Hand-over after the visit to the schools catalogue buyer

They want a small self-balancing bicycle robot with a human-like rider, for lessons on balance and control in schools and college labs. A pupil should see it ride and understand why it doesn't fall. They expect to sell 200 a year, in class sets, so cost matters a lot. It should be a cheap product, though not a throwaway one.

What they need:
- It rides on two wheels in line, with no outriggers while moving. It starts and parks by itself, with no hand to hold it.
- The rider sits as a cyclist does, with feet supported and hands at the bar.
- It fits a storage tray cell 180 mm long, 100 mm wide and 230 mm high, ready to ride.
- It weighs no more than 190 g, so that a fall from a desk does little harm.
- It rides at 0.2 m/s or more on smooth, level classroom floors, indoors and dry.
- It runs for two hours on a charge, a double lesson with breaks. It charges from an ordinary 5 V USB-C supply.
- A phone commands it directly, since school networks are locked.
- A light at the front shows across the room that it is on.
- It will fall over many times in a lesson, on either side, and must carry on.
- A teacher can change a wheel, a motor or the battery with small hand tools. Motors, tyres and battery should be types that hobby shops sell.
- The battery must be protected against a short circuit and a reversed connection.

The maker is a small teaching-kit firm. It has a laser cutter, 3D printers, a bench mill and lathe, a router and an electronics bench, and it buys from the usual moulders, sheet-metal shops, circuit-board houses and hobby wholesalers.

## Design

**What keeps it up**

A body whose mass sits 70 mm above the floor falls with a time constant of about √(0.07/9.81) = 0.08 s. Whatever catches it must act within that time. A flywheel could, but a useful one, say a 50 g ring, takes a quarter of the 190 g allowed, and it hides the lesson. Steering into the fall is what a cyclist does, and it needs only a motor on the fork. I choose steering.

It has limits. With a 100 mm wheelbase at 0.25 m/s and 30 degrees of steer, the sideways acceleration is 0.25² × tan 30° / 0.1 = 0.36 m/s², which balances a lean of only 2 degrees. The controller must therefore correct early. A micro servo at 460 degrees/s reaches 30 degrees in 65 ms. With up to 20 ms of waiting for its next pulse, that is the whole time constant. I want the mass high, because a high body falls more slowly, and the rider provides that.

**Wheels, steering and drive**

Two 60 mm wheels on a 100 mm wheelbase make the robot 160 mm long, inside the 180 mm tray. The same metal-geared micro servo does all three jobs: steering, drive (in its continuous-rotation form) and stand. That gives the school one common size of spare. I take 0.14 N m as the stall torque on one lithium cell and a third of it, 0.05 N m, as lasting.

The steering axis leans back 5 degrees and passes through the front tyre's contact point. The floor's push then has almost no lever about the axis, and the servo mainly overcomes the scrubbing of the tyre. With half of the 1.6 N weight on the wheel, friction of 0.8 and a contact patch of 2 mm radius, that is about 0.0013 N m.

A separate steering head with its own bearings and a link would spare the servo, but it adds parts and backlash. I hang the fork straight on the servo's spline instead. The price is that the servo's bush carries the front wheel: 0.64 N of side grip, 72 mm below the bush, bends it with 46 N mm.

The rear wheel also sits straight on its servo, with its middle 7 mm from the gear cap. At 80 rpm it runs at π × 0.06 × 80/60 = 0.25 m/s. The tyre slips at about 0.8 × 0.8 × 0.03 = 0.019 N m, well under the lasting torque, so more gearing would gain nothing.

**Starting and parking**

A fixed prop can't lift the robot to start it. The third servo swings a 15.5 mm leg, which is simply its own single-arm horn, on the left. At 25 degrees below level the robot leans 8 degrees on it. A lean of 5 degrees would put the centre of mass only about 5 mm left of the tyres' line, and a slope of atan(5/70) = 4 degrees would tip it over to the right. At 50 degrees it stands upright, and the leg then folds away rearward. Parked, the leg carries about 1.6 × 8.5/38 = 0.36 N, or 0.005 N m at the servo.

**A frame from flat sheet**

Moulded halves would need a tool that 200 robots a year can't carry. Acrylic sheet cuts as easily as plywood but is nearly twice as heavy and cracks at slots. I use 4 mm plywood, laser-cut, for the whole frame, the fork and the wheels. The joints are slots and tabs with 0.1 mm of play a side and glue. Most slot mouths and tab ends get a 0.5 mm lead-in. Plywood thickness varies, so every slot is set from the measured sheet.

The main plate stands 11 to 15 mm right of centre, because the drive servo's height then puts the wheel in the middle plane. The seat upright stands on the centreline, and the cross plate ties the two together. The deck lies square to the steering axis and holds the steering servo upside down. The footrest crosses below, and the stand plate hangs under the left foot.

The layout also nearly balances sideways. The drive servo's middle is about 20 mm to the right and the stand servo's about 20 mm to the left. The board, about 9 g at 18 mm right, is offset by the 20 g cell at 9 mm left.

**Wheels that come apart**

Each tyre is a standard 50 x 4 mm O-ring, stretched about 4% over a grooved disc. It rests on both edges of a 2 mm groove. The front disc has a plywood ring glued to each side and a brass bush, 12.6 mm long in a 13 mm fork, so it has 0.4 mm of end play. A 2 mm stainless axle slips through both cheeks between two aluminium collars with set screws. Loosen one collar and the axle slides out by hand. These few small pieces are turned from bar. The rear disc is screwed to a standard cross horn.

**The rider**

A driven rider would add motors, weight and cost, and balancing is the fork's task. I buy a jointed 16 cm doll, about 41 g, whose stiff joints hold its position. Seated on a saddle 108 mm up, its head reaches 205 mm. Cable ties hold its hips and ankles. The handlebar is fixed to the deck by a post and doesn't turn with the fork, so the doll's arms never load the steering.

**Power and leads**

Two cells in series give 7.4 V, too much for these servos without a regulator. One 14500 cell, 3.7 V and 800 mAh, feeds them directly, below their catalogue range of 4.8 to 6 V. Two hours at 0.95 W take 1.9 Wh of its 3.0 Wh.

A two-layer board on the main plate carries the radio module, which the phone reaches directly, the gyro, the charger with its USB-C socket, and the switch. A self-resetting fuse holds 1.5 A and trips by 3 A. A diode behind it shorts a reversed cell, so that the cell's own protection opens. The cell and lamp plugs differ in size and can't be swapped. A 3 mm white lamp sits in the post. All three servo cases are on the frame, so no cable crosses a moving joint. Spare lead is tied in a hank at the main plate's lower edge.

**Building and mending**

The frame is slotted together and glued first, and the servos are screwed in. Post, board and cell follow. The board is switched on once to centre the servos before any horn goes on. The fork cheeks are glued against a 13 mm gauge block with a pin through both axle holes. The rear wheel goes on before the fork; the front wheel, the leg and the rider follow.

Each servo is held by two ear screws and its horn by one centre screw. The rear one is reached through the wheel's hub, and the fork's once the front wheel is out.

**Check against the brief**

- Balancing, starting and parking unaided: to be tested. The 2 degrees of steady correction is the main risk. Whether it suffices with the servo's delay has to be worked out first; if not, the robot needs a faster drive servo.
- Rider seated, feet supported, hands at the bar: met, on the saddle at 108 mm, the footrest at 36 mm and the bar at about 124 mm.
- Size: met for the 180 x 100 x 230 mm cell, 160 mm long, about 86 mm wide when parked, over the left elbow and the loops of lead, 205 mm high.
- Mass: 160 g planned. My piece-by-piece estimate is nearer 170 g, still under 190 g. To be weighed.
- Speed: about 0.24 m/s by the servo's rated speed, 100 rpm at 4.8 V, which the cell's 3.7 V brings down to about 100 × 3.7/4.8 = 77 rpm. To be tested on the cell's voltage.
- Two hours: not shown. They take 64% of the cell's energy, but the robot parks at 3.6 V, before the cell is empty. To be tested down to that voltage, since the servos may weaken too. If it falls short, the cell must be larger.
- USB-C charging, direct phone link and front light: provided for. The phone link needs its firmware. The lamp gets only 3 to 7 mA, so try it across a room, and lower its resistor if it's too dim.
- Falls: missed on the right. The servo plugs stand out unguarded there, and their loops of lead reach 43 mm from the middle plane, against 34.5 mm for the drive servo and 30 mm for the footrest, so the robot falls on them. They need a guard that is carried by the frame, not by the board, and that comes off for the drive motor. Its fixing, and how to balance its weight on that side, have to be worked out; the model doesn't have it. The rest is to be tested, since the steering servo's bush takes knocks on the front wheel, and the stand servo's horn, 38 mm out, takes those on the left.
- Repair: met for wheels, battery and the drive and stand motors, with new cable ties where they are cut. To be tested for the steering motor, whose front screw lies under its own lead, only 0.7 mm behind the handlebar's rear edge. If a tilted driver can't turn it, that edge must be cut back. A broken frame plate is glued in and can't be changed alone. Hobby shops sell such servos and O-rings; a protected 14500 cell with this plug has yet to be found there.
- Battery protection: fuse and diode are in the circuit. To be tested.
- Cost: not costed. The price at 200 a year has to be worked out and put to the buyer. None of the pieces we make needs a mould.

One weakness lies outside the targets. Parked, the centre of mass is about 8.5 mm left of the tyres' line, so a slope of about atan(8.5/70) = 7 degrees tips it over to the right.

design.py (build123d, millimetres) builds the pieces and their assembly, and ends with product, the parts list, where each made piece names the folder of its shop programs. Part 1 of 2:

FILE: design.py
"""A palm-sized plywood bicycle that balances by steering, with a doll as its rider.

Sizes are those of the upright bicycle: x rearward from the front axle, y to the rider's right, z up.
Deck, post and fork are sized in the raked frame: u along the deck, w up the steering axis.
"""

import math
from collections import namedtuple
from functools import cache

from build123d import *


# ---- Skeleton
WHEEL_R = 30
WHEELBASE = 100
RAKE = 5  # the steering axis runs through the front tyre's contact point
LEAN = 8  # parked, toward the left
PLY = 4  # set to the measured sheet: every slot follows it
PLAY = 0.1  # a side, in every slot and mortise
LEAD_IN = 0.5  # on the mouths of slots and the ends of tabs
SEAM_W, SEAM_DEPTH = 0.4, 0.25  # where the mouldings of servos and doll meet

# ---- Micro servo, MG90S size; heights from the case's bottom
SERVO_L, SERVO_W = 22.8, 12.4
SERVO_NOSE = 6  # from the output to the nearer end
SERVO_MID = SERVO_L / 2 - SERVO_NOSE
EAR_SPAN, EAR_PITCH = 32.1, 28
EAR_LOW, EAR_HIGH = 17, 19.5
CASE_SEAM, CASE_TOP, CAP_TOP = 7, 23.2, 27.5
SPLINE_D, SPLINE_TEETH, SPLINE_TOP = 4.8, 20, 31
HORN_FACE = 32.5
LEAD_HEIGHT, OUTLET_L = 4, 0.2
WINDOW_PLAY = 0.2
CASE_SCREWS = [(SERVO_MID + i * 9.6, j * 4.4) for i in (-1, 1) for j in (-1, 1)]
CASE_SCREW_D, CASE_SCREW_L, CASE_SCREW_SEAT = 1.4, 20, 1.1
EAR_HOLES = [SERVO_MID - EAR_PITCH / 2, SERVO_MID + EAR_PITCH / 2]
EAR_SCREW_D, EAR_SCREW_L, EAR_PILOT = 2, 6.5, 1.4
EAR_FLANGE_D, EAR_FLANGE_T = 4.6, 0.5
HORN_T, HORN_HUB_D, HORN_HUB_L, HORN_RING_D = 1.5, 6.9, 4.5, 6.6
HORN_SCREW_D, HORN_SCREW_L, HORN_PILOT = 1.6, 5, 1.2
HUB_HOLE_D = HORN_RING_D + 2 * PLAY
CENTRE_SCREW_D, CENTRE_SCREW_L = 2.5, 5
LEG_L, LEG_TIP_R = 15.5, 2.1

# ---- Wheels and fork
CORD = 4  # O-ring 50 x 4, stretched onto the rim
DISC_R = 26.3
GROOVE_W, GROOVE_R = 2, 25.6  # the tyre sits on both edges, clear of the floor of the groove
SPOKE_SLOTS, SLOT_L, SLOT_W, SLOT_R = 8, 12.7, 4.7, 16.3
SLOT_START, SLOT_SLANT = 17, -19
FRONT_WHEEL_TURN = 6.5
WHEEL_SCREW_R = 6.8
HUB_RING_D = 10
BUSH_D, BUSH_BORE, BUSH_L = 4, 2.1, 12.6
AXLE_D, AXLE_L, AXLE_CHAMFER = 2, 31, 0.3
AXLE_HOLE_D = 2.05  # the axle slips through the cheeks, and the collars keep it there
COLLAR_D, COLLAR_L, COLLAR_BORE, COLLAR_CHAMFER = 7, 4.5, 2.05, 0.3
SET_SCREW_D, SET_SCREW_L, SET_TAP_DRILL = 3, 3, 2.5
SET_THREAD_DEPTH, SET_DRILL_DEPTH = 3, 3.9
FORK_GAP, FORK_HALF, CROWN_TAB = 13, 12.5, 12
CHEEK_END_R = 5
CROWN_SCREW_U = 10
AXLE_U, AXLE_W = -WHEEL_R * math.sin(math.radians(RAKE)), WHEEL_R * math.cos(math.radians(RAKE))

# ---- Frame
DECK_TOP, DECK_FRONT, DECK_REAR, DECK_HALF, DECK_NOSE_R = 80, -20, 69, 15, 11
DECK_LOW = DECK_TOP - PLY
UPRIGHT_JOINT_U, MAIN_JOINT_U = 45.5, 50  # where the deck's halving joints end
UPRIGHT_LIP_U, UPRIGHT_MOUTH_U, MAIN_MOUTH_U = 22, 36.7, 40  # and where they begin
CROWN_TOP = DECK_TOP + EAR_HIGH - HORN_FACE
POST_U, POST_TOP, POST_TAB = -16, 120, 8
LAMP_W, LAMP_FLANGE_D = 108.4, 3.8
MAIN_RIGHT = PLY / 2 + HORN_FACE - EAR_HIGH  # puts the rear wheel in the middle plane
MAIN_LEFT = MAIN_RIGHT - PLY
MAIN_FRONT, MAIN_LOW, MAIN_TOP = 46.5, 16.5, 90.5
CROSS_FRONT, CROSS_LOW, CROSS_TOP, CROSS_HALF = 52.3, 21, 71.3, 20
CROSS_REAR = CROSS_FRONT + PLY
CROSS_JOINT_Z = 58
UPRIGHT_LOW = 44
LOW_TAB, HIGH_TAB = (CROSS_LOW, 28), (40, 52)
REST_LOW, REST_FRONT, REST_BAR, REST_REAR, REST_HALF = 32, 32.4, 44.5, 58.7, 30
REST_TOP = REST_LOW + PLY
STAND_LEFT, STAND_X, STAND_Z, STAND_HALF, STAND_LOW = -22.5, 45.6, 14, 17.3, 8.5
SADDLE_LOW, SADDLE_FRONT, SADDLE_REAR, SADDLE_TAB = 104, 34, 63, (41, 49)

# ---- Ties, cell and board
TIE_W, TIE_T, TIE_HEAD = 2.5, 1, (4.2, 3.6, 4.4)
TIE_HOLE = (4, 3)
CELL_D, CELL_L, CELL_U, CELL_HUMP, HUMP_R = 14.4, 50, 21.5, 1.2, 6  # 14500 in its sleeve
CELL_Y, CELL_W = -(PLY + CELL_D) / 2, DECK_TOP + CELL_D / 2
CELL_TIE_U, CELL_TIE_LOW, CELL_TIE_HIGH = 42, 72, 95.5
HIP_TIE_HOLE, HIP_TIE_SLANT = (55.7, 98.6), 27
ANKLE_TIE_Z, ANKLE_TIE_Y = 45.2, 18
HANK_TIE_X, HANK_TIE_Z = 66, 26
BOARD_W, BOARD_H, BOARD_T, BOARD_CORNER = 26, 52, 1.2, (90.5, 89)  # its upper rear corner
BOARD_HOLE_D = 3.2  # M3
BOARD_HOLES = [(5, -4), (20.4, -48)]
SPACER_L = 2.5
BOARD_Y = MAIN_RIGHT + SPACER_L
PIN_PITCH, HEADER_HOLE, HEADER_H, PIN_L, PLUG_L = 2.54, 1, 2.5, 6, 14  # 2.54 mm servo plug
HEADERS = [(6.2, -47.2), (9.9, -47.2), (13.6, -47.2)]  # drive, steering, stand
Connector = namedtuple("Connector", "pitch hole pin width depth offset height pin_top plug_top")  # offset: of the housing from its pins
PH = Connector(2, 0.75, 0.5, 5.9, 4.5, 0.55, 6, 5, 8)  # JST PH, for the lamp
XH = Connector(2.5, 1, 0.64, 7.4, 5.75, 0.5, 7, 6, 9.8)  # JST XH, for the cell: its plug is too wide for the lamp's socket
PIN_TAIL = 3
LAMP_SOCKET, CELL_SOCKET = (22.7, -8.4), (21.9, -26.6)
MODULE_AT = (7.1, -20.7)  # between the radio module's rows of pads
WIRE_D = 1.2

# ---- Rider: the middles of the left joints
HIP, KNEE, ANKLE = Vector(48.5, -10.5, 112), Vector(40.1, -25.7, 80.5), Vector(54.3, -25.7, 46.8)
SHOULDER, ELBOW, WRIST = Vector(40, -13.5, 157), Vector(27.6, -24.3, 142.2), Vector(10.8, -25, 125.2)
NECK, NECK_TILT = Vector(34.5, 0, 175.5), 18
SEAT = Vector(HIP.X, 0, HIP.Z)
SPINE = (Vector(SHOULDER.X, 0, SHOULDER.Z) - SEAT).normalized()  # the torso's halves part along it
HIP_PEG = Vector(0, math.cos(math.radians(30)), 0) + SPINE * math.sin(math.radians(30))
SHOULDER_PEG, SOLEWARD = Vector(0, 1, 0), Vector(0, 0, -1)
HIP_R, KNEE_R, ANKLE_R, SHOULDER_R, ELBOW_R, WRIST_R = 7, 5.5, 4.5, 5.2, 4.2, 3.4
JOINT_GAP = 0.2
ARM_TONGUE, LEG_TONGUE, TONGUE_PLAY = 2.6, 3, 0.15  # the play is a side
HUB_SHARE = 0.5  # a hinge's hub as a share of its ball
PEG_D, PEG_L, TORSO_PEG_L = 3.2, 7.5, 3
CROOK_FLARE = 1.5  # of the scoops that let elbows and knees fold to a right angle
SHOULDER_RIM_R, SHOULDER_RIM_IN, ARM_SPREAD = 6.7, 2.9, 29  # the rim round the shoulder; the dish beyond it lets the arm swing all round
TORSO_WALL, HEAD_WALL = 1.6, 1.3
DOWELS, DOWEL_D, DOWEL_L = (15, 36), 2.6, 3  # up the spine

# Rows of the sculpted bodies: height, front, back, half width, fullness (2 is an ellipse), widening toward the front
HEAD_ROWS = [(-2.9, -7.8, -4, 1.6, 2, 0), (-2.1, -10.3, 0.2, 5.2, 2, 0), (0, -12.7, 4.2, 8.6, 2.1, -0.1), (2.5, -14.6, 7.2, 10.8, 2.1, -0.16),
             (6, -16.2, 9.7, 12.5, 2.05, -0.2), (9.3, -14.6, 11.3, 13.3, 2.2, -0.08), (12.3, -14.1, 12, 13.7, 2.25, -0.04), (16.3, -14.6, 12.1, 13.9, 2.25, 0),
             (20, -14.3, 11, 13.4, 2.2, 0), (23.8, -12.9, 8.5, 11.6, 2.1, 0), (26.7, -10.5, 5.3, 8.7, 2, 0), (28.4, -7.8, 2.3, 5.3, 2, 0), (29.2, -4.1, -1.3, 1.4, 2, 0)]
TRUNK_ROWS = [(6, -9.8, 8, 12.6, 2.3, 0), (11, -12.4, 8.3, 13.4, 2.3, 0), (16, -14.3, 5.8, 13.1, 2.3, 0), (22, -16.3, 3.1, 12.3, 2.3, 0), (29, -18.2, 1.3, 12.2, 2.35, 0),
              (38, -19.2, 0.3, 13, 2.5, 0), (44, -18.6, -0.4, 13.7, 2.4, -0.04), (48, -17, -1.4, 13.9, 2.2, -0.12), (51, -15.5, -2.6, 12.4, 2, -0.2), (53.5, -15.8, -3.8, 7.8, 2, -0.1),
              (56, -16.8, -5.9, 5.5, 2, 0), (60, -18.3, -7.6, 5.1, 2, 0), (66, -20.2, -9.6, 5, 2, 0)]
PELVIS_ROWS = [(-4, -4, 4.5, 3, 2, 0), (-2, -7.4, 8.8, 8.5, 2, -0.1), (0.5, -9.3, 11.9, 13, 2.2, -0.1), (4, -11, 13.3, 15.8, 2.3, -0.06), (8, -12.2, 12.5, 16, 2.3, -0.03),
               (12, -13.3, 10.2, 15, 2.3, 0), (16, -14.8, 6.6, 13.7, 2.3, 0), (19, -15.8, 4.8, 13.2, 2.3, 0)]
THIGH_ROWS = [(3, -6.6, 6.6, 6.7, 2, 0), (7, -6.6, 6.6, 7, 2, 0), (15, -6.8, 6.8, 7.6, 2, 0), (24, -6.1, 6.1, 7.1, 2, 0), (30, -6.1, 6.1, 6.4, 2, 0), (34.2, -6.2, 6.2, 6.2, 2, 0)]
SHIN_ROWS = [(3, -5.4, 5.2, 5.3, 2, 0), (8, -5.6, 6.1, 5.7, 2, 0), (15, -5.7, 7, 6.1, 2, 0), (23, -5.5, 6.4, 5.7, 2, 0), (30, -5.1, 5.3, 5.2, 2, 0), (34, -4.9, 4.9, 4.9, 2, 0)]
FOOT_ROWS = [(-10.8, -12.8, 3.4, 3.7, 2.6, 0.25), (-9.6, -14.4, 4.7, 4.7, 2.6, 0.25), (-7.6, -14.2, 5, 4.8, 2.5, 0.22), (-5.8, -12, 4.7, 4.5, 2.3, 0.1), (-3.9, -9, 4.4, 4.3, 2.1, 0), (-1.8, -6, 4.4, 4.4, 2, 0)]
PALM_ROWS = [(1, -2.6, 2.8, 2.8, 2, 0), (3.2, -3, 2.7, 3.9, 2.2, 0), (5.8, -0.7, 3.1, 4.4, 2.5, 0), (8.4, 0.4, 3.1, 4.5, 2.8, 0), (9.8, 0.8, 2.5, 3.9, 2.8, 0)]  # along the hand: from the wrist, under, over, half width
# The hollows of head and torso
HEAD_ROOM = [(-0.5, -9.5, -2, 3, 2, 0), (2.5, -12.8, 5.2, 9.1, 2.1, -0.16), (6, -14.2, 8.2, 11, 2.05, -0.18), (10, -13, 10, 12, 2.2, -0.08), (15.5, -13.1, 10.2, 12.5, 2.25, 0),
             (20, -12.9, 7.2, 11.8, 2.2, 0), (23.8, -11.2, 4, 9.6, 2.1, 0), (26.4, -8.5, 0.9, 6, 2, 0), (27.7, -4.8, -1.8, 1.6, 2, 0)]
TORSO_ROOM = [(7, -7, 7, 7, 2.3, 0), (11, -10.7, 7.4, 11.6, 2.3, 0), (16, -12.6, 4, 11.5, 2.3, 0), (22, -14.6, 1.4, 10.7, 2.3, 0), (29, -16.6, -0.3, 10.6, 2.35, 0),
              (38, -17.6, -1.3, 11.4, 2.5, 0), (44, -16.9, -2, 12, 2.4, -0.04), (48, -15.2, -3.1, 11, 2.2, -0.12), (51, -13, -5, 5.5, 2, -0.1)]
TOES = [(3.7, 17, 1.45), (1.3, 16.8, 1.1), (-0.7, 16.3, 1.05), (-2.6, 15.5, 1), (-4.3, 14.4, 0.95)]  # across, reach, radius
FINGERS = [(3.2, 14.4, 0.5), (1.1, 14.8, 0.4), (-1.1, 14.2, -0.3), (-3.2, 12.6, 0.1)]  # across, reach, height of the tip
FINGER_R, HAND_TURN = 1.1, 10
EAR_R, EAR_FADE = 3.9, 28
CAP, CAP_R = Plane((-27.7, 0, -5.4), x_dir=(0, 1, 0), z_dir=(0.77, 0, 0.63)), 45  # the middle and axis of the cap at the back of the crown

LOW = (Align.CENTER, Align.CENTER, Align.MIN)
HIGH = (Align.CENTER, Align.CENTER, Align.MAX)
RAKED = Rot(0, RAKE, 0)
RAKED_2D = Rot(0, 0, -RAKE)
PARKED = Pos(0, 0, CORD / 2) * Rot(LEAN, 0, 0) * Pos(0, 0, -CORD / 2)  # rolled over the tyres' round section


# ---- Helpers

def raked(u, w):
    """x and z of a point of the raked frame."""
    p = (RAKED_2D * Pos(u, w)).position
    return p.X, p.Y


def on_board(x, y):
    """x and z of a point of the board."""
    return BOARD_CORNER[0] - x, BOARD_CORNER[1] + y


def patch(x0, x1, y0, y1, mode=Mode.SUBTRACT):
    """A rectangle between limits in the open sketch."""
    with Locations(((x0 + x1) / 2, (y0 + y1) / 2)):
        Rectangle(abs(x1 - x0), abs(y1 - y0), mode=mode)


def mortise(x0, x1, y0, y1):
    """The room for a tab between these limits, with its play."""
    patch(x0 - PLAY, x1 + PLAY, y0 - PLAY, y1 + PLAY)


def lead_in(plate, *corners):
    """Chamfers the corners of the open plate that lie nearest to these points."""
    edges = plate.edges().filter_by(Axis.Z)
    chamfer([edges.sort_by_distance((x, y, PLY / 2))[0] for x, y in corners], LEAD_IN)


def outline(corners):
    """A face in the open sketch through corners (x, y), or (x, y, radius) where they are rounded."""
    with BuildSketch() as face:
        with BuildLine():
            Polyline(*[c[:2] for c in corners], close=True)
        make_face()
        for x, y, r in (c for c in corners if len(c) == 3):
            fillet(face.vertices().sort_by_distance((x, y, 0))[0], r)
    add(face.sketch)


def both_sides(corners):
    """The corners of one half, followed by their mirror images about y = 0."""
    return corners + [(c[0], -c[1], *c[2:]) for c in reversed(corners)]


def wrap(circles):
    """The face inside a string drawn tight round circles (x, y, r), given anticlockwise."""
    touch = []
    for (x0, y0, r0), (x1, y1, r1) in zip(circles, circles[1:] + circles[:1]):
        a = math.atan2(y1 - y0, x1 - x0) - math.acos((r0 - r1) / math.hypot(x1 - x0, y1 - y0))
        touch.append([(x + r * math.cos(a), y + r * math.sin(a)) for x, y, r in ((x0, y0, r0), (x1, y1, r1))])
    with BuildSketch() as face:
        with BuildLine():
            for (a, b), (c, _) in zip(touch, touch[1:] + touch[:1]):
                TangentArc(b, c, tangent=Line(a, b) % 1)
        make_face()
    return face.sketch


def turned(profile):
    """A solid of revolution about z through corners (r, z)."""
    with BuildPart() as part:
        with BuildSketch(Plane.XZ):
            outline(profile)
        revolve(axis=Axis.Z)
    return part.part


def even(rows, count):
    """Rows at even steps, on curves that pass through the given ones and never overshoot them."""
    steps = [math.hypot(b[0] - a[0], max(abs(v - u) for u, v in zip(a[1:4], b[1:4]))) for a, b in zip(rows, rows[1:])]
    rates = [[(v - u) / h for u, v in zip(a, b)] for a, b, h in zip(rows, rows[1:], steps)]
    slopes = [rates[0], *([2 * p * q / (p + q) if p * q > 0 else 0 for p, q in zip(a, b)] for a, b in zip(rates, rates[1:])), rates[-1]]
    out = []
    for i in range(count):
        s, k = i * sum(steps) / (count - 1), 0
        while k < len(steps) - 1 and s > steps[k]:
            s, k = s - steps[k], k + 1
        t, h = s / steps[k], steps[k]
        out.append([(1 + 2 * t) * (1 - t) ** 2 * a + t * (1 - t) ** 2 * h * p + t * t * (3 - 2 * t) * b + t * t * (t - 1) * h * q
                    for a, b, p, q in zip(rows[k], rows[k + 1], slopes[k], slopes[k + 1])])
    return out


def body(rows, count=24):
    """A smooth solid along z through rows (z, front, back, half width, fullness, widening toward the front)."""
    sections = []
    for z, front, back, half, n, egg in even(rows, count):
        ring = []
        for k in range(16):
            c, s = (math.copysign(abs(round(f(k * math.pi / 8), 9)) ** (2 / n), f(k * math.pi / 8)) for f in (math.cos, math.sin))
            ring.append(Vector((front + back) / 2 + (back - front) / 2 * c, half * (1 - egg * c) * s, z))
        sections.append(Wire([Edge.make_spline(ring, periodic=True, parameters=list(range(17)))]))
    return Solid.make_loft(sections)


def dome(r, way):
    """Rows of a half ball about the origin, in rising order, on the side of z that way gives."""
    angles = [math.radians(a) for a in (0, 20, 40, 60, 80)][::way]
    return [(way * r * math.sin(a), -r * math.cos(a), r * math.cos(a), r * math.cos(a), 2, 0) for a in angles]


def capsule(a, b, r):
    """A round-ended rod between two points."""
    a, b = Vector(a), Vector(b)
    with BuildPart() as part:
        with BuildSketch():
            with Locations(((b - a).length / 2, 0)):
                SlotCenterToCenter((b - a).length, 2 * r)
            split(bisect_by=Plane.XZ)
        revolve(axis=Axis.X)
    along = (b - a).normalized()
    return Plane(a, x_dir=along, z_dir=along.cross(Vector(0, 0, 1))).location * part.part


def link(start, way, toward):
    """The place of a limb or pivot: z along way, x toward the side given, y along its hinge."""
    z = Vector(way).normalized()
    return Plane(start, x_dir=Vector(toward) - z * z.dot(Vector(toward)), z_dir=z).location


def sided(v, side):
    """A point or direction of the rider's left (1), or its mirror image on the right (-1)."""
    return Vector(v.X, v.Y * side, v.Z)


# ---- Frame: 4 mm plywood, halved, tabbed and glued

def make_main_plate():
    rear = WHEELBASE + 6.6
    with BuildPart() as part:
        with BuildSketch():
            outline([(MAIN_FRONT, 21), (51, MAIN_LOW), (rear, MAIN_LOW, 2), (rear, 53.5), (97, 63), (97, 67), (120.5, MAIN_TOP, 2), (58.5, MAIN_TOP), (MAIN_FRONT, 78.5)])
            with Locations(RAKED_2D):
                patch(30, MAIN_JOINT_U, DECK_LOW - PLAY, DECK_TOP + PLAY)
            patch(MAIN_FRONT - 1, CROSS_FRONT, REST_LOW - PLAY, REST_TOP + PLAY)
            for low, high in (LOW_TAB, HIGH_TAB):
                mortise(CROSS_FRONT, CROSS_REAR, low, high)
            # the drive servo's window, open to the rear
            patch(WHEELBASE - SERVO_W / 2 - WINDOW_PLAY, rear + 1, WHEEL_R - SERVO_NOSE - WINDOW_PLAY, WHEEL_R - SERVO_NOSE + SERVO_L + WINDOW_PLAY)
            with Locations(*[(WHEELBASE, WHEEL_R + s) for s in EAR_HOLES]):
                Circle(EAR_PILOT / 2, mode=Mode.SUBTRACT)
            with Locations(*[on_board(*hole) for hole in BOARD_HOLES]):
                Circle(BOARD_HOLE_D / 2, mode=Mode.SUBTRACT)
            with Locations(on_board(*CELL_SOCKET)):  # the cell's plug reaches the board here
                RectangleRounded(12.5, 8, 1, mode=Mode.SUBTRACT)
            with Locations((HANK_TIE_X, HANK_TIE_Z + TIE_HOLE[1] / 2)):
                Rectangle(*TIE_HOLE, mode=Mode.SUBTRACT)
        extrude(amount=PLY)
        lead_in(part, (MAIN_FRONT, REST_LOW), (MAIN_FRONT, REST_TOP), raked(MAIN_MOUTH_U, DECK_LOW), raked(MAIN_MOUTH_U, DECK_TOP))
    return part.part


def make_cross_plate():
    inner = STAND_LEFT + PLY
    with BuildPart() as part:
        with BuildSketch():
            outline([(inner, CROSS_LOW), (MAIN_LEFT, CROSS_LOW), (MAIN_LEFT, CROSS_TOP), (-6, CROSS_TOP), (-6, 69), (-CROSS_HALF, 55), (-CROSS_HALF, REST_TOP),
                     (inner, REST_TOP)])
            patch(MAIN_LEFT, MAIN_RIGHT, *LOW_TAB, Mode.ADD)
            patch(MAIN_LEFT, CROSS_HALF, *HIGH_TAB, Mode.ADD)  # reaches the right ankle
            patch(STAND_LEFT, inner, REST_LOW - PLY, REST_LOW, Mode.ADD)  # lies in the stand plate
            patch(-CROSS_HALF, -MAIN_RIGHT, REST_LOW, REST_TOP + PLAY)
            patch(-PLY / 2 - PLAY, PLY / 2 + PLAY, CROSS_JOINT_Z, CROSS_TOP)
            with Locations(*[(side * (ANKLE_TIE_Y - TIE_HOLE[1] / 2), ANKLE_TIE_Z) for side in (-1, 1)]):
                Rectangle(*TIE_HOLE, rotation=90, mode=Mode.SUBTRACT)
        extrude(amount=PLY)
        lead_in(part, *[(MAIN_RIGHT, z) for z in LOW_TAB], *[(CROSS_HALF, z) for z in HIGH_TAB], (-PLY / 2, CROSS_TOP), (PLY / 2, CROSS_TOP))
    return part.part


def make_seat_upright():
    with BuildPart() as part:
        with BuildSketch():
            outline([(49.7, UPRIGHT_LOW), (60, UPRIGHT_LOW), (62.3, 46.3), raked(56, DECK_LOW - 2.5), raked(66, DECK_LOW - 2.5), raked(66, DECK_TOP), (60.3, 86), (60.3, SADDLE_LOW),
                     (39.5, SADDLE_LOW), (39.5, 101.5), (45.5, 96.5, 1), (29, 80.5), raked(UPRIGHT_LIP_U, DECK_LOW), raked(UPRIGHT_MOUTH_U, DECK_LOW), (43.2, 50.5)])
            patch(*SADDLE_TAB, SADDLE_LOW, SADDLE_LOW + PLY, Mode.ADD)
            patch(CROSS_FRONT - PLAY, CROSS_REAR + PLAY, 40, CROSS_JOINT_Z)
            with Locations(RAKED_2D):
                patch(15, UPRIGHT_JOINT_U, DECK_LOW - PLAY, DECK_TOP + PLAY)
                patch(CELL_TIE_U - TIE_HOLE[0] / 2, CELL_TIE_U + TIE_HOLE[0] / 2, CELL_TIE_HIGH, CELL_TIE_HIGH + TIE_HOLE[1])
                patch(CELL_TIE_U - TIE_HOLE[0] / 2, CELL_TIE_U + TIE_HOLE[0] / 2, CELL_TIE_LOW - TIE_HOLE[1], CELL_TIE_LOW)
            with Locations(HIP_TIE_HOLE):
                Rectangle(*TIE_HOLE, rotation=HIP_TIE_SLANT, mode=Mode.SUBTRACT)
        extrude(amount=PLY)
        lead_in(part, (CROSS_FRONT, UPRIGHT_LOW), (CROSS_REAR, UPRIGHT_LOW), raked(UPRIGHT_LIP_U, DECK_TOP), raked(UPRIGHT_MOUTH_U, DECK_LOW),
                *[(x, SADDLE_LOW + PLY) for x in SADDLE_TAB])
    return part.part


def make_deck():
    with BuildPart() as part:
        with BuildSketch():
            outline(both_sides([(DECK_FRONT, -DECK_HALF, DECK_NOSE_R), (DECK_REAR, -DECK_HALF, 1)]))
            patch(MAIN_JOINT_U, DECK_REAR, MAIN_LEFT - PLAY, DECK_HALF)
            patch(UPRIGHT_JOINT_U, DECK_REAR, -PLY / 2 - PLAY, PLY / 2 + PLAY)
            patch(CELL_TIE_U - TIE_HOLE[0] / 2, UPRIGHT_JOINT_U + 2, PLY / 2 - PLAY, PLY / 2 + TIE_HOLE[1])  # passes the cell's tie
            mortise(POST_U, POST_U + PLY, -POST_TAB / 2, POST_TAB / 2)
            with Locations((SERVO_MID, 0)):
                Rectangle(SERVO_L + 2 * WINDOW_PLAY, SERVO_W + 2 * WINDOW_PLAY, mode=Mode.SUBTRACT)
            with Locations(*[(u, 0) for u in EAR_HOLES]):
                Circle(EAR_PILOT / 2, mode=Mode.SUBTRACT)
        extrude(amount=PLY)
        lead_in(part, *[(DECK_REAR, y) for y in (-PLY / 2, PLY / 2, MAIN_LEFT)])
    return part.part


def make_footrest():
    pad_r = (REST_HALF - MAIN_RIGHT - PLAY) / 2
    with BuildPart() as part:
        with BuildSketch():
            inside = MAIN_RIGHT + PLAY
            outline(both_sides([(REST_BAR, -inside, 3), (REST_FRONT, -inside, pad_r - 0.2), (REST_FRONT, -REST_HALF, pad_r - 0.2), (REST_REAR, -REST_HALF, 1.5),
                                (REST_REAR, -inside), (CROSS_FRONT, -inside)]))
            mortise(CROSS_REAR, REST_REAR, STAND_LEFT, STAND_LEFT + PLY)  # takes the stand plate's tab
        extrude(amount=PLY)
        lead_in(part, (REST_REAR, -inside), (REST_REAR, inside))
    return part.part


def make_stand_plate():
    middle = STAND_X + SERVO_MID
    front, rear = middle - STAND_HALF, middle + STAND_HALF
    with BuildPart() as part:
        with BuildSketch():
            outline([(front, STAND_LOW, 1.5), (rear, STAND_LOW, 1.5), (rear, REST_TOP - 8.3), (rear - 8.3, REST_TOP), (CROSS_REAR + PLAY, REST_TOP),
                     (CROSS_REAR + PLAY, REST_LOW - PLY), (CROSS_FRONT - PLAY, REST_LOW - PLY), (CROSS_FRONT - PLAY, REST_LOW), (front + 2, REST_LOW), (front, REST_LOW - 2)])
            # the stand servo's window, open below
            patch(middle - SERVO_L / 2 - WINDOW_PLAY, middle + SERVO_L / 2 + WINDOW_PLAY, 0, STAND_Z + SERVO_W / 2 + WINDOW_PLAY)
            with Locations(*[(STAND_X + s, STAND_Z) for s in EAR_HOLES]):
                Circle(EAR_PILOT / 2, mode=Mode.SUBTRACT)
        extrude(amount=PLY)
        lead_in(part, (CROSS_FRONT, REST_LOW), (CROSS_REAR, REST_TOP), *[(middle + side * SERVO_L / 2, STAND_LOW) for side in (-1, 1)])
    return part.part


def make_saddle():
    with BuildPart() as part:
        with BuildSketch():
            outline(both_sides([(SADDLE_FRONT, -4.3, 3.5), (56.5, -4.3, 2), (58, -8, 1.5), (SADDLE_REAR, -8, 2.5)]))  # the waist clears the thighs
            mortise(*SADDLE_TAB, -PLY / 2, PLY / 2)
        extrude(amount=PLY)
    return part.part


def make_post():
    with BuildPart() as part:
        with BuildSketch():  # lying: x up the post
            outline(both_sides([(DECK_LOW, -POST_TAB / 2), (DECK_TOP, -POST_TAB / 2), (DECK_TOP, -11), (82.7, -11), (89, -4.3), (114.5, -4.3), (POST_TOP, -7.5),
                                (POST_TOP, -POST_TAB / 2), (POST_TOP + PLY, -POST_TAB / 2)]))
            with Locations((LAMP_W, 0)):
                Circle((LAMP_FLANGE_D + PLAY) / 2, mode=Mode.SUBTRACT)
        extrude(amount=PLY)
        lead_in(part, *both_sides([(DECK_LOW, POST_TAB / 2), (POST_TOP + PLY, POST_TAB / 2)]))
    return part.part


def make_handlebar():
    with BuildPart() as part:
        with BuildSketch():
            outline(both_sides([(-19.7, -7, 7), (-15, -13, 6), (-12.3, -27.5, 4), (-6, -27.5, 0.8), (-9.3, -7, 12)]))
            mortise(POST_U, POST_U + PLY, -POST_TAB / 2, POST_TAB / 2)
        extrude(amount=PLY)
    return part.part


# ---- Fork and wheels

def make_fork_crown():
    with BuildPart() as part:
        with BuildSketch():
            Rectangle(2 * FORK_HALF, FORK_GAP)
            Rectangle(CROWN_TAB, FORK_GAP + 2 * PLY)
            Circle(HUB_HOLE_D / 2, mode=Mode.SUBTRACT)  # centres the horn and passes its screw
            with GridLocations(2 * CROWN_SCREW_U, 0, 2, 1):
                Circle(HORN_PILOT / 2, mode=Mode.SUBTRACT)
        extrude(amount=PLY)
        lead_in(part, *both_sides([(side * CROWN_TAB / 2, FORK_GAP / 2 + PLY) for side in (-1, 1)]))
    return part.part


def make_fork_cheek():
    front, elbow = AXLE_U - CHEEK_END_R, Vector(FORK_HALF - 0.7, 57.7)
    with BuildPart() as part:
        with BuildSketch():
            with BuildLine():
                # the rear edge runs from the elbow to a tangent on the round end
                to_elbow = elbow - Vector(AXLE_U, AXLE_W)
                a = math.atan2(to_elbow.Y, to_elbow.X) - math.acos(CHEEK_END_R / to_elbow.length)
                tangent = (AXLE_U + CHEEK_END_R * math.cos(a), AXLE_W + CHEEK_END_R * math.sin(a))
                Polyline(tangent, elbow, (elbow.X, CROWN_TOP), (-FORK_HALF, CROWN_TOP), (-FORK_HALF, 60.3), (front, 52.8), (front, AXLE_W))
                ThreePointArc((front, AXLE_W), (AXLE_U, AXLE_W - CHEEK_END_R), tangent)
            make_face()
            patch(-CROWN_TAB / 2 - PLAY, CROWN_TAB / 2 + PLAY, CROWN_TOP - PLY, CROWN_TOP)
            with Locations((AXLE_U, AXLE_W)):
                Circle(AXLE_HOLE_D / 2, mode=Mode.SUBTRACT)
        extrude(amount=PLY)
    return part.part


def wheel_blank(bore):
    """A slotted disc as the laser leaves it."""
    with BuildSketch() as sketch:
        Circle(DISC_R)
        with PolarLocations(SLOT_R, SPOKE_SLOTS, SLOT_START):
            SlotOverall(SLOT_L, SLOT_W, rotation=SLOT_SLANT, mode=Mode.SUBTRACT)
        Circle(bore / 2, mode=Mode.SUBTRACT)
    return sketch.sketch


def tyre_groove():
    low, high = (PLY - GROOVE_W) / 2, (PLY + GROOVE_W) / 2
    return turned([(GROOVE_R, low), (WHEEL_R, low), (WHEEL_R, high), (GROOVE_R, high)])


def make_front_wheel():
    with BuildPart() as part:
        extrude(wheel_blank(BUSH_D + PLAY), amount=PLY)
        add(tyre_groove(), mode=Mode.SUBTRACT)
    return part.part


def make_rear_wheel():
    with BuildPart() as part:
        extrude(wheel_blank(HUB_HOLE_D), amount=PLY)
        add(tyre_groove(), mode=Mode.SUBTRACT)
        with PolarLocations(WHEEL_SCREW_R, 4):
            Hole(HORN_PILOT / 2)
    return part.part


def make_hub_ring():
    with BuildPart() as part:
        with BuildSketch():
            Circle(HUB_RING_D / 2)
            Circle((BUSH_D + PLAY) / 2, mode=Mode.SUBTRACT)
        extrude(amount=PLY)
    return part.part


def make_hub_bush():
    with BuildPart() as part:
        Cylinder(BUSH_D / 2, BUSH_L, align=LOW)
        chamfer(part.edges().filter_by(GeomType.CIRCLE), AXLE_CHAMFER)
        Hole(BUSH_BORE / 2)
    return part.part


def make_axle():
    with BuildPart() as part:
        Cylinder(AXLE_D / 2, AXLE_L, align=LOW)
        chamfer(part.edges().filter_by(GeomType.CIRCLE), AXLE_CHAMFER)
    return part.part


def make_collar():
    with BuildPart() as part:
        Cylinder(COLLAR_D / 2, COLLAR_L, align=LOW)
        chamfer(part.edges().filter_by(GeomType.CIRCLE), COLLAR_CHAMFER)
        Hole(COLLAR_BORE / 2)
        with Locations(Pos(COLLAR_D / 2, 0, COLLAR_L / 2) * Rot(0, 90, 0)):
            Hole(SET_SCREW_D / 2, SET_THREAD_DEPTH)  # M3
            Hole(SET_TAP_DRILL / 2, SET_DRILL_DEPTH)
    return part.part


def make_tyre():
    with BuildPart() as part:
        Torus(WHEEL_R - CORD / 2, CORD / 2)
    return part.part



def pivot(r, thickness, peg_l):
    """A flat eye on the hub in a limb's slot, with a peg along z that swivels in the limb above."""
    with BuildPart() as part:
        Cylinder(PEG_D / 2, r + peg_l, align=LOW)
        Box(4 * r, thickness, 60, mode=Mode.INTERSECT)
        with BuildSketch(Plane.XZ):
            Circle(r - JOINT_GAP / 2)
        extrude(amount=thickness / 2, both=True)
        Cylinder(HUB_SHARE * r, 2 * thickness, rotation=(90, 0, 0), mode=Mode.SUBTRACT)
    return part.part


def clevis(r, thickness):
    """The slot for a pivot in a limb's ball, open toward -z; the hub is left standing across it."""
    with BuildPart() as part:
        with BuildSketch(Plane.XZ):
            Circle(r + PLAY)
            patch(-2 * r, 2 * r, -2 * r, 0.45 * r, Mode.ADD)
            Circle(HUB_SHARE * r, mode=Mode.SUBTRACT)
        extrude(amount=thickness / 2 + TONGUE_PLAY, both=True)
    return part.part


def socket(length, r, crook=None):
    """The cup and bore in the far end of a limb; crook: the side, in degrees from x, to which the next limb folds."""
    with BuildPart() as part:
        with Locations((0, 0, length)):
            Sphere(r + JOINT_GAP)
            Cylinder(PEG_D / 2, r + PEG_L + JOINT_GAP, align=HIGH)
        if crook is not None:
            with Locations(Pos(0, 0, length) * Rot(0, 0, crook) * Rot(0, 90, 0)):
                Cone(r, r + CROOK_FLARE, 2 * r, align=LOW)
    return part.part


def seam(rows, *strips):
    """The grooves where the shells of a sculpted body meet. Each strip is a plane, and the limits of the groove in it."""
    sunk = [(z, front + SEAM_DEPTH, back - SEAM_DEPTH, half - SEAM_DEPTH, *rest) for z, front, back, half, *rest in rows]
    with BuildPart() as part:
        for plane, *limits in strips:
            with BuildSketch(plane):
                patch(*limits, Mode.ADD)
            extrude(amount=SEAM_W / 2, both=True)
        add(body(sunk), mode=Mode.SUBTRACT)
    return part.part


def make_shoulder_pivot():
    return pivot(SHOULDER_R, ARM_TONGUE, TORSO_PEG_L)


def make_hip_pivot():
    return pivot(HIP_R, LEG_TONGUE, TORSO_PEG_L)


def make_elbow_pivot():
    return pivot(ELBOW_R, ARM_TONGUE, PEG_L)


def make_knee_pivot():
    return pivot(KNEE_R, LEG_TONGUE, PEG_L)


def make_ankle_pivot():
    return pivot(ANKLE_R, ARM_TONGUE, PEG_L)


def round_limb(r, radii):
    """An arm bone: a ball at the origin that flows into radii (r, z)."""
    with BuildPart() as part:
        with BuildSketch(Plane.XZ):
            with BuildLine():
                RadiusArc((0, -r), (r, 0), -r)
                side = Spline((r, 0), *radii, tangents=((0, 1), (-0.06, 1)))
                Polyline(side @ 1, (0, radii[-1][1]), (0, -r))
            make_face()
        revolve(axis=Axis.Z)
    return part.part


def make_upper_arm():
    length = (ELBOW - SHOULDER).length
    with BuildPart() as part:
        add(round_limb(SHOULDER_R, [(5.3, 5), (5.15, 12), (4.8, length - 1.9)]))
        add(clevis(SHOULDER_R, ARM_TONGUE), mode=Mode.SUBTRACT)
        add(socket(length, ELBOW_R, crook=0), mode=Mode.SUBTRACT)
    return part.part


def make_forearm():
    length = (WRIST - ELBOW).length
    with BuildPart() as part:
        add(round_limb(ELBOW_R, [(4.3, 4), (4.45, 10), (4.05, length - 1.2)]))
        add(clevis(ELBOW_R, ARM_TONGUE), mode=Mode.SUBTRACT)
        add(socket(length, WRIST_R), mode=Mode.SUBTRACT)
    return part.part


def make_thigh():
    with BuildPart() as part:
        add(body(dome(HIP_R, -1) + THIGH_ROWS))
        add(clevis(HIP_R, LEG_TONGUE), mode=Mode.SUBTRACT)
        add(socket((KNEE - HIP).length, KNEE_R, crook=90), mode=Mode.SUBTRACT)
        add(seam(THIGH_ROWS, (Plane.XZ, -10, 10, 3.5, 33)), mode=Mode.SUBTRACT)
    return part.part


def make_shin():
    with BuildPart() as part:
        add(body(dome(KNEE_R, -1) + SHIN_ROWS, 28))
        add(clevis(KNEE_R, LEG_TONGUE), mode=Mode.SUBTRACT)
        add(socket((ANKLE - KNEE).length, ANKLE_R), mode=Mode.SUBTRACT)
        add(seam(SHIN_ROWS, (Plane.YZ, -10, 10, 3.5, 33)), mode=Mode.SUBTRACT)
    return part.part


@cache
def make_left_foot():
    sole = FOOT_ROWS[0][0]
    with BuildPart() as part:
        add(body(FOOT_ROWS + dome(ANKLE_R, 1)))
        add(seam(FOOT_ROWS, (Plane.YZ.offset(-1), -8, 8, -8.4, -2), (Plane.XY.offset(-8.4), -10.5, -1, -8, 8)), mode=Mode.SUBTRACT)
        for y, reach, r in TOES:
            add(capsule((-reach + r + 4.5, 0.85 * y, sole + 2.6), (-reach + r, y, sole + r + 0.15), r))
        with Locations(Pos(-4, 0, sole - 13.3) * Rot(90, 0, 0)):  # the arch
            Cylinder(14, 14, mode=Mode.SUBTRACT)
        add(Rot(180, 0, 0) * clevis(ANKLE_R, ARM_TONGUE), mode=Mode.SUBTRACT)
    return part.part


def make_right_foot():
    return mirror(make_left_foot(), Plane.XZ)


@cache
def make_left_hand():
    with BuildPart() as hand:
        add(Rot(0, -90, 0) * body(PALM_ROWS, 10))
        for y, reach, tip in FINGERS:
            knuckle, bend = (-8.2, y, 1.75), (2.2 - reach, 1.08 * y, 1.4)
            add(capsule(knuckle, bend, FINGER_R))
            add(capsule(bend, (-reach, 1.14 * y, tip), FINGER_R - 0.15))
        add(capsule((-2, 1.8, -1), (-4.4, 4.8, -2.6), 1.7))  # the thumb
        add(capsule((-4.4, 4.8, -2.6), (-6.8, 6, -4.4), 1.2))
    with BuildPart() as part:
        add(Rot(0, 0, -HAND_TURN) * hand.part)
        with Locations(link((0, 0, 0), ELBOW - WRIST, (0, 1, 0))):
            Sphere(WRIST_R)
            Cylinder(PEG_D / 2, WRIST_R + PEG_L, align=LOW)
    return part.part


def make_right_hand():
    return mirror(make_left_hand(), Plane.XZ)


def make_head():
    with BuildPart() as ear:  # x points to the back of the head
        with BuildSketch(Plane.XZ):
            outline([(0, -4), (2.4, -4), (EAR_R, -0.5), (EAR_R, 0.9, 0.4), (EAR_R - 0.9, 0.9, 0.4), (EAR_R - 1.2, 0.1, 0.4), (0, 0.1)])
        revolve(axis=Axis.Z)
        with Locations(Pos(-0.6, 0, 1) * Rot(0, -EAR_FADE, 0)):  # the rim runs out into the cheek
            Box(20, 20, 10, align=LOW, mode=Mode.SUBTRACT)
    with BuildPart() as room:
        add(body(HEAD_ROOM, 18))
        with Locations(Rot(0, -NECK_TILT, 0) * Pos(0, 0, PEG_L)):  # the boss for the neck's peg
            Cylinder(PEG_D / 2 + HEAD_WALL, 12, align=HIGH, mode=Mode.SUBTRACT)
        with Locations(Rot(0, -NECK_TILT, 0) * Pos(0, 0, HEAD_WALL)):
            Cylinder(7, 8, align=HIGH, mode=Mode.SUBTRACT)
    with BuildPart() as part:
        add(body(HEAD_ROWS, 30))
        with BuildPart(mode=Mode.INTERSECT):
            with Locations(CAP.origin):
                Sphere(CAP_R)
        add(seam(HEAD_ROWS, (CAP.offset(CAP_R - 2.4), -20, 20, -20, 20)), mode=Mode.SUBTRACT)
        left_ear = link((-1.2, -13.4, 7.4), (-0.5, -1, -0.2), (1, 0, 0.25)) * ear.part
        add([left_ear, left_ear.mirror(Plane.XZ)])
        add(room.part, mode=Mode.SUBTRACT)
        with Locations(Rot(0, -NECK_TILT, 0)):
            Cylinder(5.6, 8, align=HIGH, mode=Mode.SUBTRACT)
            Cylinder(PEG_D / 2, 2 * (PEG_L + JOINT_GAP), mode=Mode.SUBTRACT)
    return part.part


PARTING = Plane((0, 0, 0), x_dir=SPINE, z_dir=Vector(0, 1, 0).cross(SPINE))  # its normal points to the back
NECK_PLACE = Pos(NECK - SEAT) * Rot(0, -NECK_TILT, 0)


def arm_sweep():
    """The room that an upper arm takes as it swings all round its shoulder's peg, which lies along z."""
    spread, knee, reach = math.radians(ARM_SPREAD), 9, 20
    apex = (SHOULDER_R + 2 * JOINT_GAP) / math.cos(spread)
    return turned([(0, apex), (knee, apex - knee * math.tan(spread), 12), (reach, 0.5), (reach, -5), (0, -5)])


@cache
def torso():
    """Both halves as one hollow body, with the seats of the shoulder and hip pivots."""
    with BuildPart() as pelvis:
        add(body(PELVIS_ROWS, 18))
        with BuildSketch(Plane.XZ):  # the waistband
            with BuildLine():
                band = Spline((-18, 4.5), (-12, 9), (-5, 13.6), (6, 16.2), (15, 16.5))
                Polyline(band @ 1, (15, 25), (-18, 25), band @ 0)
            make_face()
        extrude(amount=20, both=True, mode=Mode.SUBTRACT)
    with BuildPart() as room:
        add(body(TORSO_ROOM, 18))
        for side in (-1, 1):
            with Locations(link(sided(SHOULDER, side) - SEAT, sided(SHOULDER_PEG, side), SPINE)):
                Cylinder(SHOULDER_R + 2 * TORSO_WALL, SHOULDER_R + TORSO_PEG_L + TORSO_WALL, align=LOW, mode=Mode.SUBTRACT)
            with Locations(sided(HIP, side) - SEAT):
                Sphere(HIP_R + JOINT_GAP + 2 * TORSO_WALL, mode=Mode.SUBTRACT)
        with Locations(*[PARTING.location * Pos(s, 0) for s in DOWELS]):
            Cylinder(DOWEL_D / 2 + 1.2, 40, mode=Mode.SUBTRACT)
    with BuildPart() as part:
        add(body(TRUNK_ROWS, 32))
        add(pelvis.part)
        with Locations(*[(-11.6, side * 4, 40.5) for side in (-1, 1)]):  # the chest
            Sphere(8)
        for side in (-1, 1):  # the collarbones
            add(capsule((-14.4, side * 2, 50.4), (-12.3, side * 7, 50.8), 1.4))
        with Locations(NECK_PLACE):
            Cylinder(10, 10, align=LOW, mode=Mode.SUBTRACT)
        add(room.part, mode=Mode.SUBTRACT)
        for side in (-1, 1):
            shoulder, hip = (link(sided(ball, side) - SEAT, sided(way, side), SPINE) for ball, way in ((SHOULDER, SHOULDER_PEG), (HIP, HIP_PEG)))
            with Locations(shoulder):
                add(arm_sweep(), mode=Mode.SUBTRACT)
                add(Pos(0, 0, SHOULDER_RIM_IN) * turned([(0, 2), (SHOULDER_RIM_R - 2, 2), (SHOULDER_RIM_R - 0.9, 0), (SHOULDER_RIM_R, 0), (SHOULDER_RIM_R - 1.5, 5), (0, 5)]))
            for place, r in ((shoulder, SHOULDER_R), (hip, HIP_R)):
                with Locations(place):
                    Sphere(r + JOINT_GAP, mode=Mode.SUBTRACT)
                    Cylinder(PEG_D / 2, r + TORSO_PEG_L + JOINT_GAP, align=LOW, mode=Mode.SUBTRACT)
            with Locations(link(sided(HIP, side) - SEAT, sided(KNEE - HIP, side), (1, 0, 0)) * Pos(0, 0, 0.5)):  # room for the thigh
                Cylinder(HIP_R + 1.7, 20, align=LOW, mode=Mode.SUBTRACT)
        with Locations((-14.9, 0, 15.5)):  # the navel
            Sphere(1.1, mode=Mode.SUBTRACT)
    return part.part


def make_torso_front():
    with BuildPart() as part:
        add(torso())
        split(bisect_by=PARTING, keep=Keep.BOTTOM)
        with Locations(*[PARTING.location * Pos(s, 0) for s in DOWELS]):
            Cylinder(DOWEL_D / 2, DOWEL_L, align=LOW)
        with Locations(NECK_PLACE):  # the neck's peg stands wholly ahead of the parting
            Cylinder(PEG_D / 2, PEG_L, align=LOW)
    return part.part


def make_torso_back():
    with BuildPart() as part:
        add(torso())
        split(bisect_by=PARTING, keep=Keep.TOP)
        with Locations(*[PARTING.location * Pos(s, 0) for s in DOWELS]):
            Cylinder(DOWEL_D / 2 + PLAY, DOWEL_L + 0.3, align=LOW, mode=Mode.SUBTRACT)
    return part.part


# ---- Control board

def make_control_board():
    with BuildPart() as part:
        with BuildSketch():
            patch(0, BOARD_W, -BOARD_H, 0, Mode.ADD)
            with Locations(*BOARD_HOLES):
                Circle(BOARD_HOLE_D / 2, mode=Mode.SUBTRACT)
            with Locations(*HEADERS), GridLocations(0, PIN_PITCH, 1, 3):
                Circle(HEADER_HOLE / 2, mode=Mode.SUBTRACT)
            for place, kind in ((LAMP_SOCKET, PH), (CELL_SOCKET, XH)):
                with Locations(place), GridLocations(kind.pitch, 0, 2, 1):
                    Circle(kind.hole / 2, mode=Mode.SUBTRACT)
        extrude(amount=BOARD_T)
    return part.part


# ---- Bought: servos and their horns

def spline():
    tips = [(SPLINE_D / 2 - 0.25 * (k % 2), math.pi * k / SPLINE_TEETH) for k in range(2 * SPLINE_TEETH)]
    with BuildSketch() as sketch:
        outline([(r * math.cos(a), r * math.sin(a)) for r, a in tips])
    return sketch.sketch


@cache
def make_servo_case():
    with BuildPart() as part:
        with BuildSketch():
            with Locations((SERVO_MID, 0)):
                RectangleRounded(SERVO_L, SERVO_W, 0.8)
        extrude(amount=CASE_TOP)
        chamfer(part.edges().group_by(Axis.Z)[0] + part.edges().group_by(Axis.Z)[-1], 0.3)
        with BuildSketch(Plane.XY.offset(CASE_SEAM), Plane.XY.offset(EAR_LOW - 1)):  # the seams of the three-part case
            with Locations((SERVO_MID, 0)):
                Rectangle(SERVO_L + 1, SERVO_W + 1)
                RectangleRounded(SERVO_L - 2 * SEAM_DEPTH, SERVO_W - 2 * SEAM_DEPTH, 0.6, mode=Mode.SUBTRACT)
        extrude(amount=SEAM_W, mode=Mode.SUBTRACT)
        with BuildSketch(Plane.XY.offset(EAR_LOW)):
            with Locations((SERVO_MID, 0)):
                RectangleRounded(EAR_SPAN, SERVO_W - 0.6, 0.8)
                with GridLocations(EAR_PITCH, 0, 2, 1):
                    Circle(1.1, mode=Mode.SUBTRACT)
                with GridLocations(EAR_SPAN, 0, 2, 1):
                    Rectangle(EAR_SPAN - EAR_PITCH, 1.1, mode=Mode.SUBTRACT)
        extrude(amount=EAR_HIGH - EAR_LOW)
        with BuildSketch(Plane.XY.offset(CASE_TOP)):  # the gear cap
            Circle(5.6)
            with Locations((5, 0)):
                SlotOverall(7.5, 5.4)
        extrude(amount=CAP_TOP - CASE_TOP)
        chamfer(part.edges().group_by(Axis.Z)[-1], 0.4)
        with Locations((-SERVO_NOSE, 0, LEAD_HEIGHT)):  # the lead's outlet
            Box(2 * OUTLET_L, 4.6, 2)
        with Locations((0, 0, CAP_TOP)):
            Hole(SPLINE_D / 2 + 0.03, 4)
        with Locations(*[Pos(x, y) * Rot(180, 0, 0) for x, y in CASE_SCREWS]):
            CounterBoreHole(0.55, 1.4, CASE_SCREW_SEAT, CASE_SCREW_L + CASE_SCREW_SEAT + 0.8)
    return part.part


@cache
def make_servo_output():
    with BuildPart() as part:
        with Locations((0, 0, CAP_TOP - 4)):
            Cylinder(SPLINE_D / 2, 4.3, align=LOW)
        extrude(Plane.XY.offset(SPLINE_TOP) * spline(), amount=CAP_TOP + 0.3 - SPLINE_TOP)
        with Locations((0, 0, SPLINE_TOP)):
            Hole(1.25, 5)  # M2.5
    return part.part


def horn(arms, small_holes, screw_holes=()):
    """A servo horn with these arms; its outer face is z = 0."""
    with BuildPart() as part:
        extrude(arms, amount=-HORN_T)
        Cylinder(HORN_HUB_D / 2, HORN_HUB_L, align=HIGH)
        Cylinder(HORN_RING_D / 2, 1, align=LOW)
        Cylinder(2.6, 1, align=LOW, mode=Mode.SUBTRACT)
        extrude(Plane.XY.offset(SPLINE_TOP - HORN_FACE) * spline(), amount=-HORN_HUB_L, mode=Mode.SUBTRACT)
        Hole(1.35)
        with Locations(*small_holes):
            Hole(0.5)
        for hole in screw_holes:
            with Locations(hole):
                Hole(HORN_SCREW_D / 2 + 0.05)
    return part.part

def cross_arms(long):
    with BuildSketch() as sketch:
        add(wrap([(0, 0, 3), (17, 0, 1.9)]))
        mirror(about=Plane.YZ)
        SlotCenterToCenter(2 * WHEEL_SCREW_R, 3.8, rotation=90)
        Rectangle(2 * long, 40, mode=Mode.INTERSECT)
    return sketch.sketch


def make_stand_leg():
    return horn(wrap([(0, 0, 3.3), (LEG_L, 0, LEG_TIP_R)]), [(LEG_L - 0.5 - 2.2 * k, 0) for k in range(5)])


def make_wheel_horn():
    return horn(cross_arms(20), [(s * x, 0) for s in (-1, 1) for x in (10, 12.2, 14.4, 16.6)], PolarLocations(WHEEL_SCREW_R, 4).local_locations)


def make_fork_horn():
    """The cross horn with its long arms cut back to the crown."""
    return horn(cross_arms(FORK_HALF + 0.5), [(s * x, s * y) for s in (-1, 1) for x, y in ((5.6, 0), (7.7, 0), (0, WHEEL_SCREW_R))], [(-CROWN_SCREW_U, 0), (CROWN_SCREW_U, 0)])


# ---- Bought: cell, lamp and plugs

def make_cell():
    r = CELL_D / 2
    with BuildPart() as part:
        Cylinder(r, CELL_L, align=LOW)
        fillet(part.edges().filter_by(GeomType.CIRCLE), 1.2)
        with Locations((CELL_HUMP + r - HUMP_R, 0, 0)):  # the ridge in the sleeve
            add(turned([(0, 3), (HUMP_R - 2, 3), (HUMP_R, 11, 15), (HUMP_R, 31, 20), (HUMP_R - 2, 46), (0, 46)]))
        Cylinder(r - 2.2, 0.3, align=LOW, mode=Mode.SUBTRACT)  # the can's bare end
    return part.part


def make_lamp():
    with BuildPart() as part:
        Cylinder(LAMP_FLANGE_D / 2, 1, align=LOW)
        Cylinder(1.5, 5.2, align=LOW)
        fillet(part.edges().group_by(Axis.Z)[-1], 1.45)
        with BuildSketch(Plane.XZ.offset(1), Plane.XZ.offset(-1.5)):  # its leads, bent down the post
            outline([(0.25, 0), (0.25, -1.35, 0.8), (-5, -1.35), (-5, -0.85), (-0.25, -0.85, 0.3), (-0.25, 0)])
        extrude(amount=0.5)
    return part.part


def make_lamp_sleeve():
    with BuildPart() as part:
        with BuildSketch(Plane.YZ.offset(-1.6)):
            with Locations((0, -1.1)):
                SlotOverall(4.8, 2.2)
                with GridLocations(2.5, 0, 2, 1):
                    Rectangle(0.5, 0.5, mode=Mode.SUBTRACT)
        extrude(amount=-7)
    return part.part


def make_servo_header():
    with BuildPart() as part:
        Box(PIN_PITCH, 3 * PIN_PITCH, HEADER_H, align=LOW)
        with Locations((0, 0, -PIN_TAIL)), GridLocations(0, PIN_PITCH, 1, 3):
            Box(0.64, 0.64, PIN_TAIL + HEADER_H + PIN_L, align=LOW)
    return part.part


def make_servo_plug():
    with BuildPart() as part:
        Box(2.6, 8, PLUG_L, align=LOW)
        chamfer(part.edges().filter_by(Axis.Z).group_by(Axis.X)[0], 0.5)  # its key
        with GridLocations(0, PIN_PITCH, 1, 3):
            Box(0.6, 0.64, PIN_L, align=LOW, mode=Mode.SUBTRACT)  # the contacts pinch the 0.64 pins
        with Locations((0, 0, PIN_L)), GridLocations(0, PIN_PITCH, 1, 3):  # the wires' way in
            Box(1.6, 1.8, PLUG_L, align=LOW, mode=Mode.SUBTRACT)
        with Locations((1.3, 0, 4)), GridLocations(0, PIN_PITCH, 1, 3):  # the contacts' latch windows
            Box(0.8, 1.5, 3, mode=Mode.SUBTRACT)
    return part.part


def jst_socket(kind):
    with BuildPart() as part:
        with Locations((0, -kind.offset, 0)):
            Box(kind.width, kind.depth, kind.height, align=LOW)
        with Locations((0, -kind.offset, 1.5)):
            Box(kind.width - 1, kind.depth - 1, kind.height, align=LOW, mode=Mode.SUBTRACT)
        with Locations((0, kind.depth / 2 - kind.offset - 0.2, 1.5)):  # the keyway
            Box(1.2, 1, kind.height, align=LOW, mode=Mode.SUBTRACT)
        with Locations((0, 0, -PIN_TAIL)), GridLocations(kind.pitch, 0, 2, 1):
            Box(kind.pin, kind.pin, PIN_TAIL + kind.pin_top, align=LOW)
    return part.part


def jst_plug(kind):
    with BuildPart() as part:
        with Locations((0, -kind.offset, 1.5)):
            Box(kind.width - 1, kind.depth - 1, kind.height - 1.5, align=LOW)
        with Locations((0, -kind.offset, kind.height)):
            Box(kind.width - 0.1, kind.depth - 0.1, kind.plug_top - kind.height, align=LOW)
        with Locations((0, kind.depth / 2 - kind.offset - 0.3, 2)):  # the key
            Box(1, 0.5, kind.height - 2, align=LOW)
        with GridLocations(kind.pitch, 0, 2, 1):
            Box(kind.pin - 0.04, kind.pin, kind.pin_top, align=LOW, mode=Mode.SUBTRACT)  # the contacts pinch the pins
        with Locations((0, 0, kind.pin_top)), GridLocations(kind.pitch, 0, 2, 1):  # the wires' way in
            Box(1.6, 1.8, kind.plug_top, align=LOW, mode=Mode.SUBTRACT)
    return part.part


# ---- Bought: cable ties, drawn tight and clipped

def tie_head():
    """The ratchet head, standing out along x from the band, with the clipped tail."""
    with BuildPart() as part:
        Box(TIE_HEAD[1], TIE_HEAD[0], TIE_HEAD[2], align=(Align.MIN, Align.CENTER, Align.CENTER))
        chamfer(part.edges().filter_by(Axis.X), 0.4)
        Box(TIE_HEAD[1] + 2, TIE_T, TIE_W, align=(Align.MIN, Align.CENTER, Align.CENTER))
    return part.part


def flat_tie(circles, head):
    with BuildPart() as part:
        with BuildSketch():
            add(wrap([(x, y, r + TIE_T) for x, y, r in circles]))
            add(wrap(circles), mode=Mode.SUBTRACT)
        extrude(amount=TIE_W / 2, both=True)
        add(head * tie_head())
    return part.part


SNUG = 0.03  # a tie's radius round a corner


def make_cell_tie():
    return flat_tie([(PLY / 2, CELL_TIE_LOW, SNUG), (PLY / 2, CELL_TIE_HIGH, SNUG), (CELL_Y, CELL_W + CELL_D / 2 + CELL_HUMP - HUMP_R, HUMP_R),
                     (CELL_Y, CELL_W, CELL_D / 2), (-DECK_HALF, DECK_LOW, SNUG), (-PLY / 2, CELL_TIE_LOW, SNUG)], Pos(PLY / 2 + SNUG, CELL_TIE_HIGH - 1.2))


def make_ankle_tie():
    inside = -ANKLE.Y - ANKLE_TIE_Y
    return flat_tie([(0, 0, ANKLE_R + 0.05), (CROSS_REAR - ANKLE.X, inside, SNUG), (CROSS_FRONT - ANKLE.X, inside, SNUG), (-4, 0, 3.55)], Rot(0, 0, -12) * Pos(ANKLE_R + 0.3, 0))


def make_hank_tie():
    return flat_tie([(MAIN_RIGHT, HANK_TIE_Z, SNUG), (MAIN_LEFT, HANK_TIE_Z, SNUG), (MAIN_LEFT, MAIN_LOW, SNUG), (19.5, 18.5, 7)], Pos(19.5, 18.5) * Rot(0, 0, -65) * Pos(7.2, 0))


def make_hip_tie():
    """Over both thighs, across the lap and through the seat upright."""
    thigh, r = link(HIP - SEAT, KNEE - HIP, (-1, 0, 0)), HIP_R + 0.05
    half = [(Vector(-8.9, 0, -1.5), Vector(-0.9, 0, -0.4))]
    for angle, along in ((0, 2.6), (40, 2.6), (80, 2.7), (120, 3.2), (155, 4.6), (188, 7)):
        place = thigh * Rot(0, 0, -angle) * Pos(r, 0, along)
        half.append((place.position, place.x_axis.direction))
    down = Vector(math.sin(math.radians(HIP_TIE_SLANT)), 0, -math.cos(math.radians(HIP_TIE_SLANT)))
    hole = Vector(HIP_TIE_HOLE[0], 0, HIP_TIE_HOLE[1]) - SEAT - down * (TIE_HOLE[1] / 2 - SNUG)
    half += [(hole + Vector(0, -3.5, 0) - down * 0.15, down), (hole + Vector(0, -PLY / 2, 0), down), (hole, down)]
    loop = half + [(sided(p, -1), sided(n, -1)) for p, n in half[-2:0:-1]]
    rails, steps = [[], [], [], []], [0]
    for k, (p, n) in enumerate(loop):
        ahead = loop[(k + 1) % len(loop)][0]
        across = n.cross((ahead - p).normalized() + (p - loop[k - 1][0]).normalized()).normalized() * TIE_W / 2
        for rail, corner in zip(rails, (p - across, p + across, p + across + n * TIE_T, p - across + n * TIE_T)):
            rail.append(corner)
        steps.append(steps[-1] + (ahead - p).length)
    rails = [Edge.make_spline(rail, periodic=True, parameters=steps) for rail in rails]
    with BuildPart() as part:
        add(Solid(Shell([Face.make_surface_from_curves(a, b) for a, b in zip(rails, rails[1:] + rails[:1])])).fix())
        p, n = sided(half[4][0], -1), sided(half[4][1], -1)
        add(Plane(p + n * 0.4, x_dir=n, z_dir=n.cross(sided(half[5][0] - half[3][0], -1))).location * tie_head())
    return part.part


# ---- Bought: standard fasteners

def pan_screw(d, length, head_d, head_h, tip):
    """A cross-recessed pan head screw; tip is (radius, length) of its end."""
    with BuildPart() as part:
        add(turned([(0, -length), (tip[0], -length), (d / 2, tip[1] - length), (d / 2, 0), (head_d / 2, 0), (head_d / 2, head_h, 0.55 * head_h), (0, head_h)]))
        with Locations((0, 0, head_h)), PolarLocations(0, 2, angular_range=180):
            Box(0.52 * head_d, 0.12 * head_d, 1.1 * head_h, mode=Mode.SUBTRACT)
    return part.part


def tapping_screw(d, length):
    return pan_screw(d, length, 1.9 * d, 0.83 * d, (0.1 * d, 0.8 * d))


def make_ear_screw():
    """The washer-head tapping screw that comes with the servo."""
    with BuildPart() as part:
        add(tapping_screw(EAR_SCREW_D, EAR_SCREW_L))
        Cylinder(EAR_FLANGE_D / 2, EAR_FLANGE_T, align=LOW)
    return part.part


def ring(bore, d, length):
    return turned([(bore / 2, 0), (d / 2, 0), (d / 2, length), (bore / 2, length)])
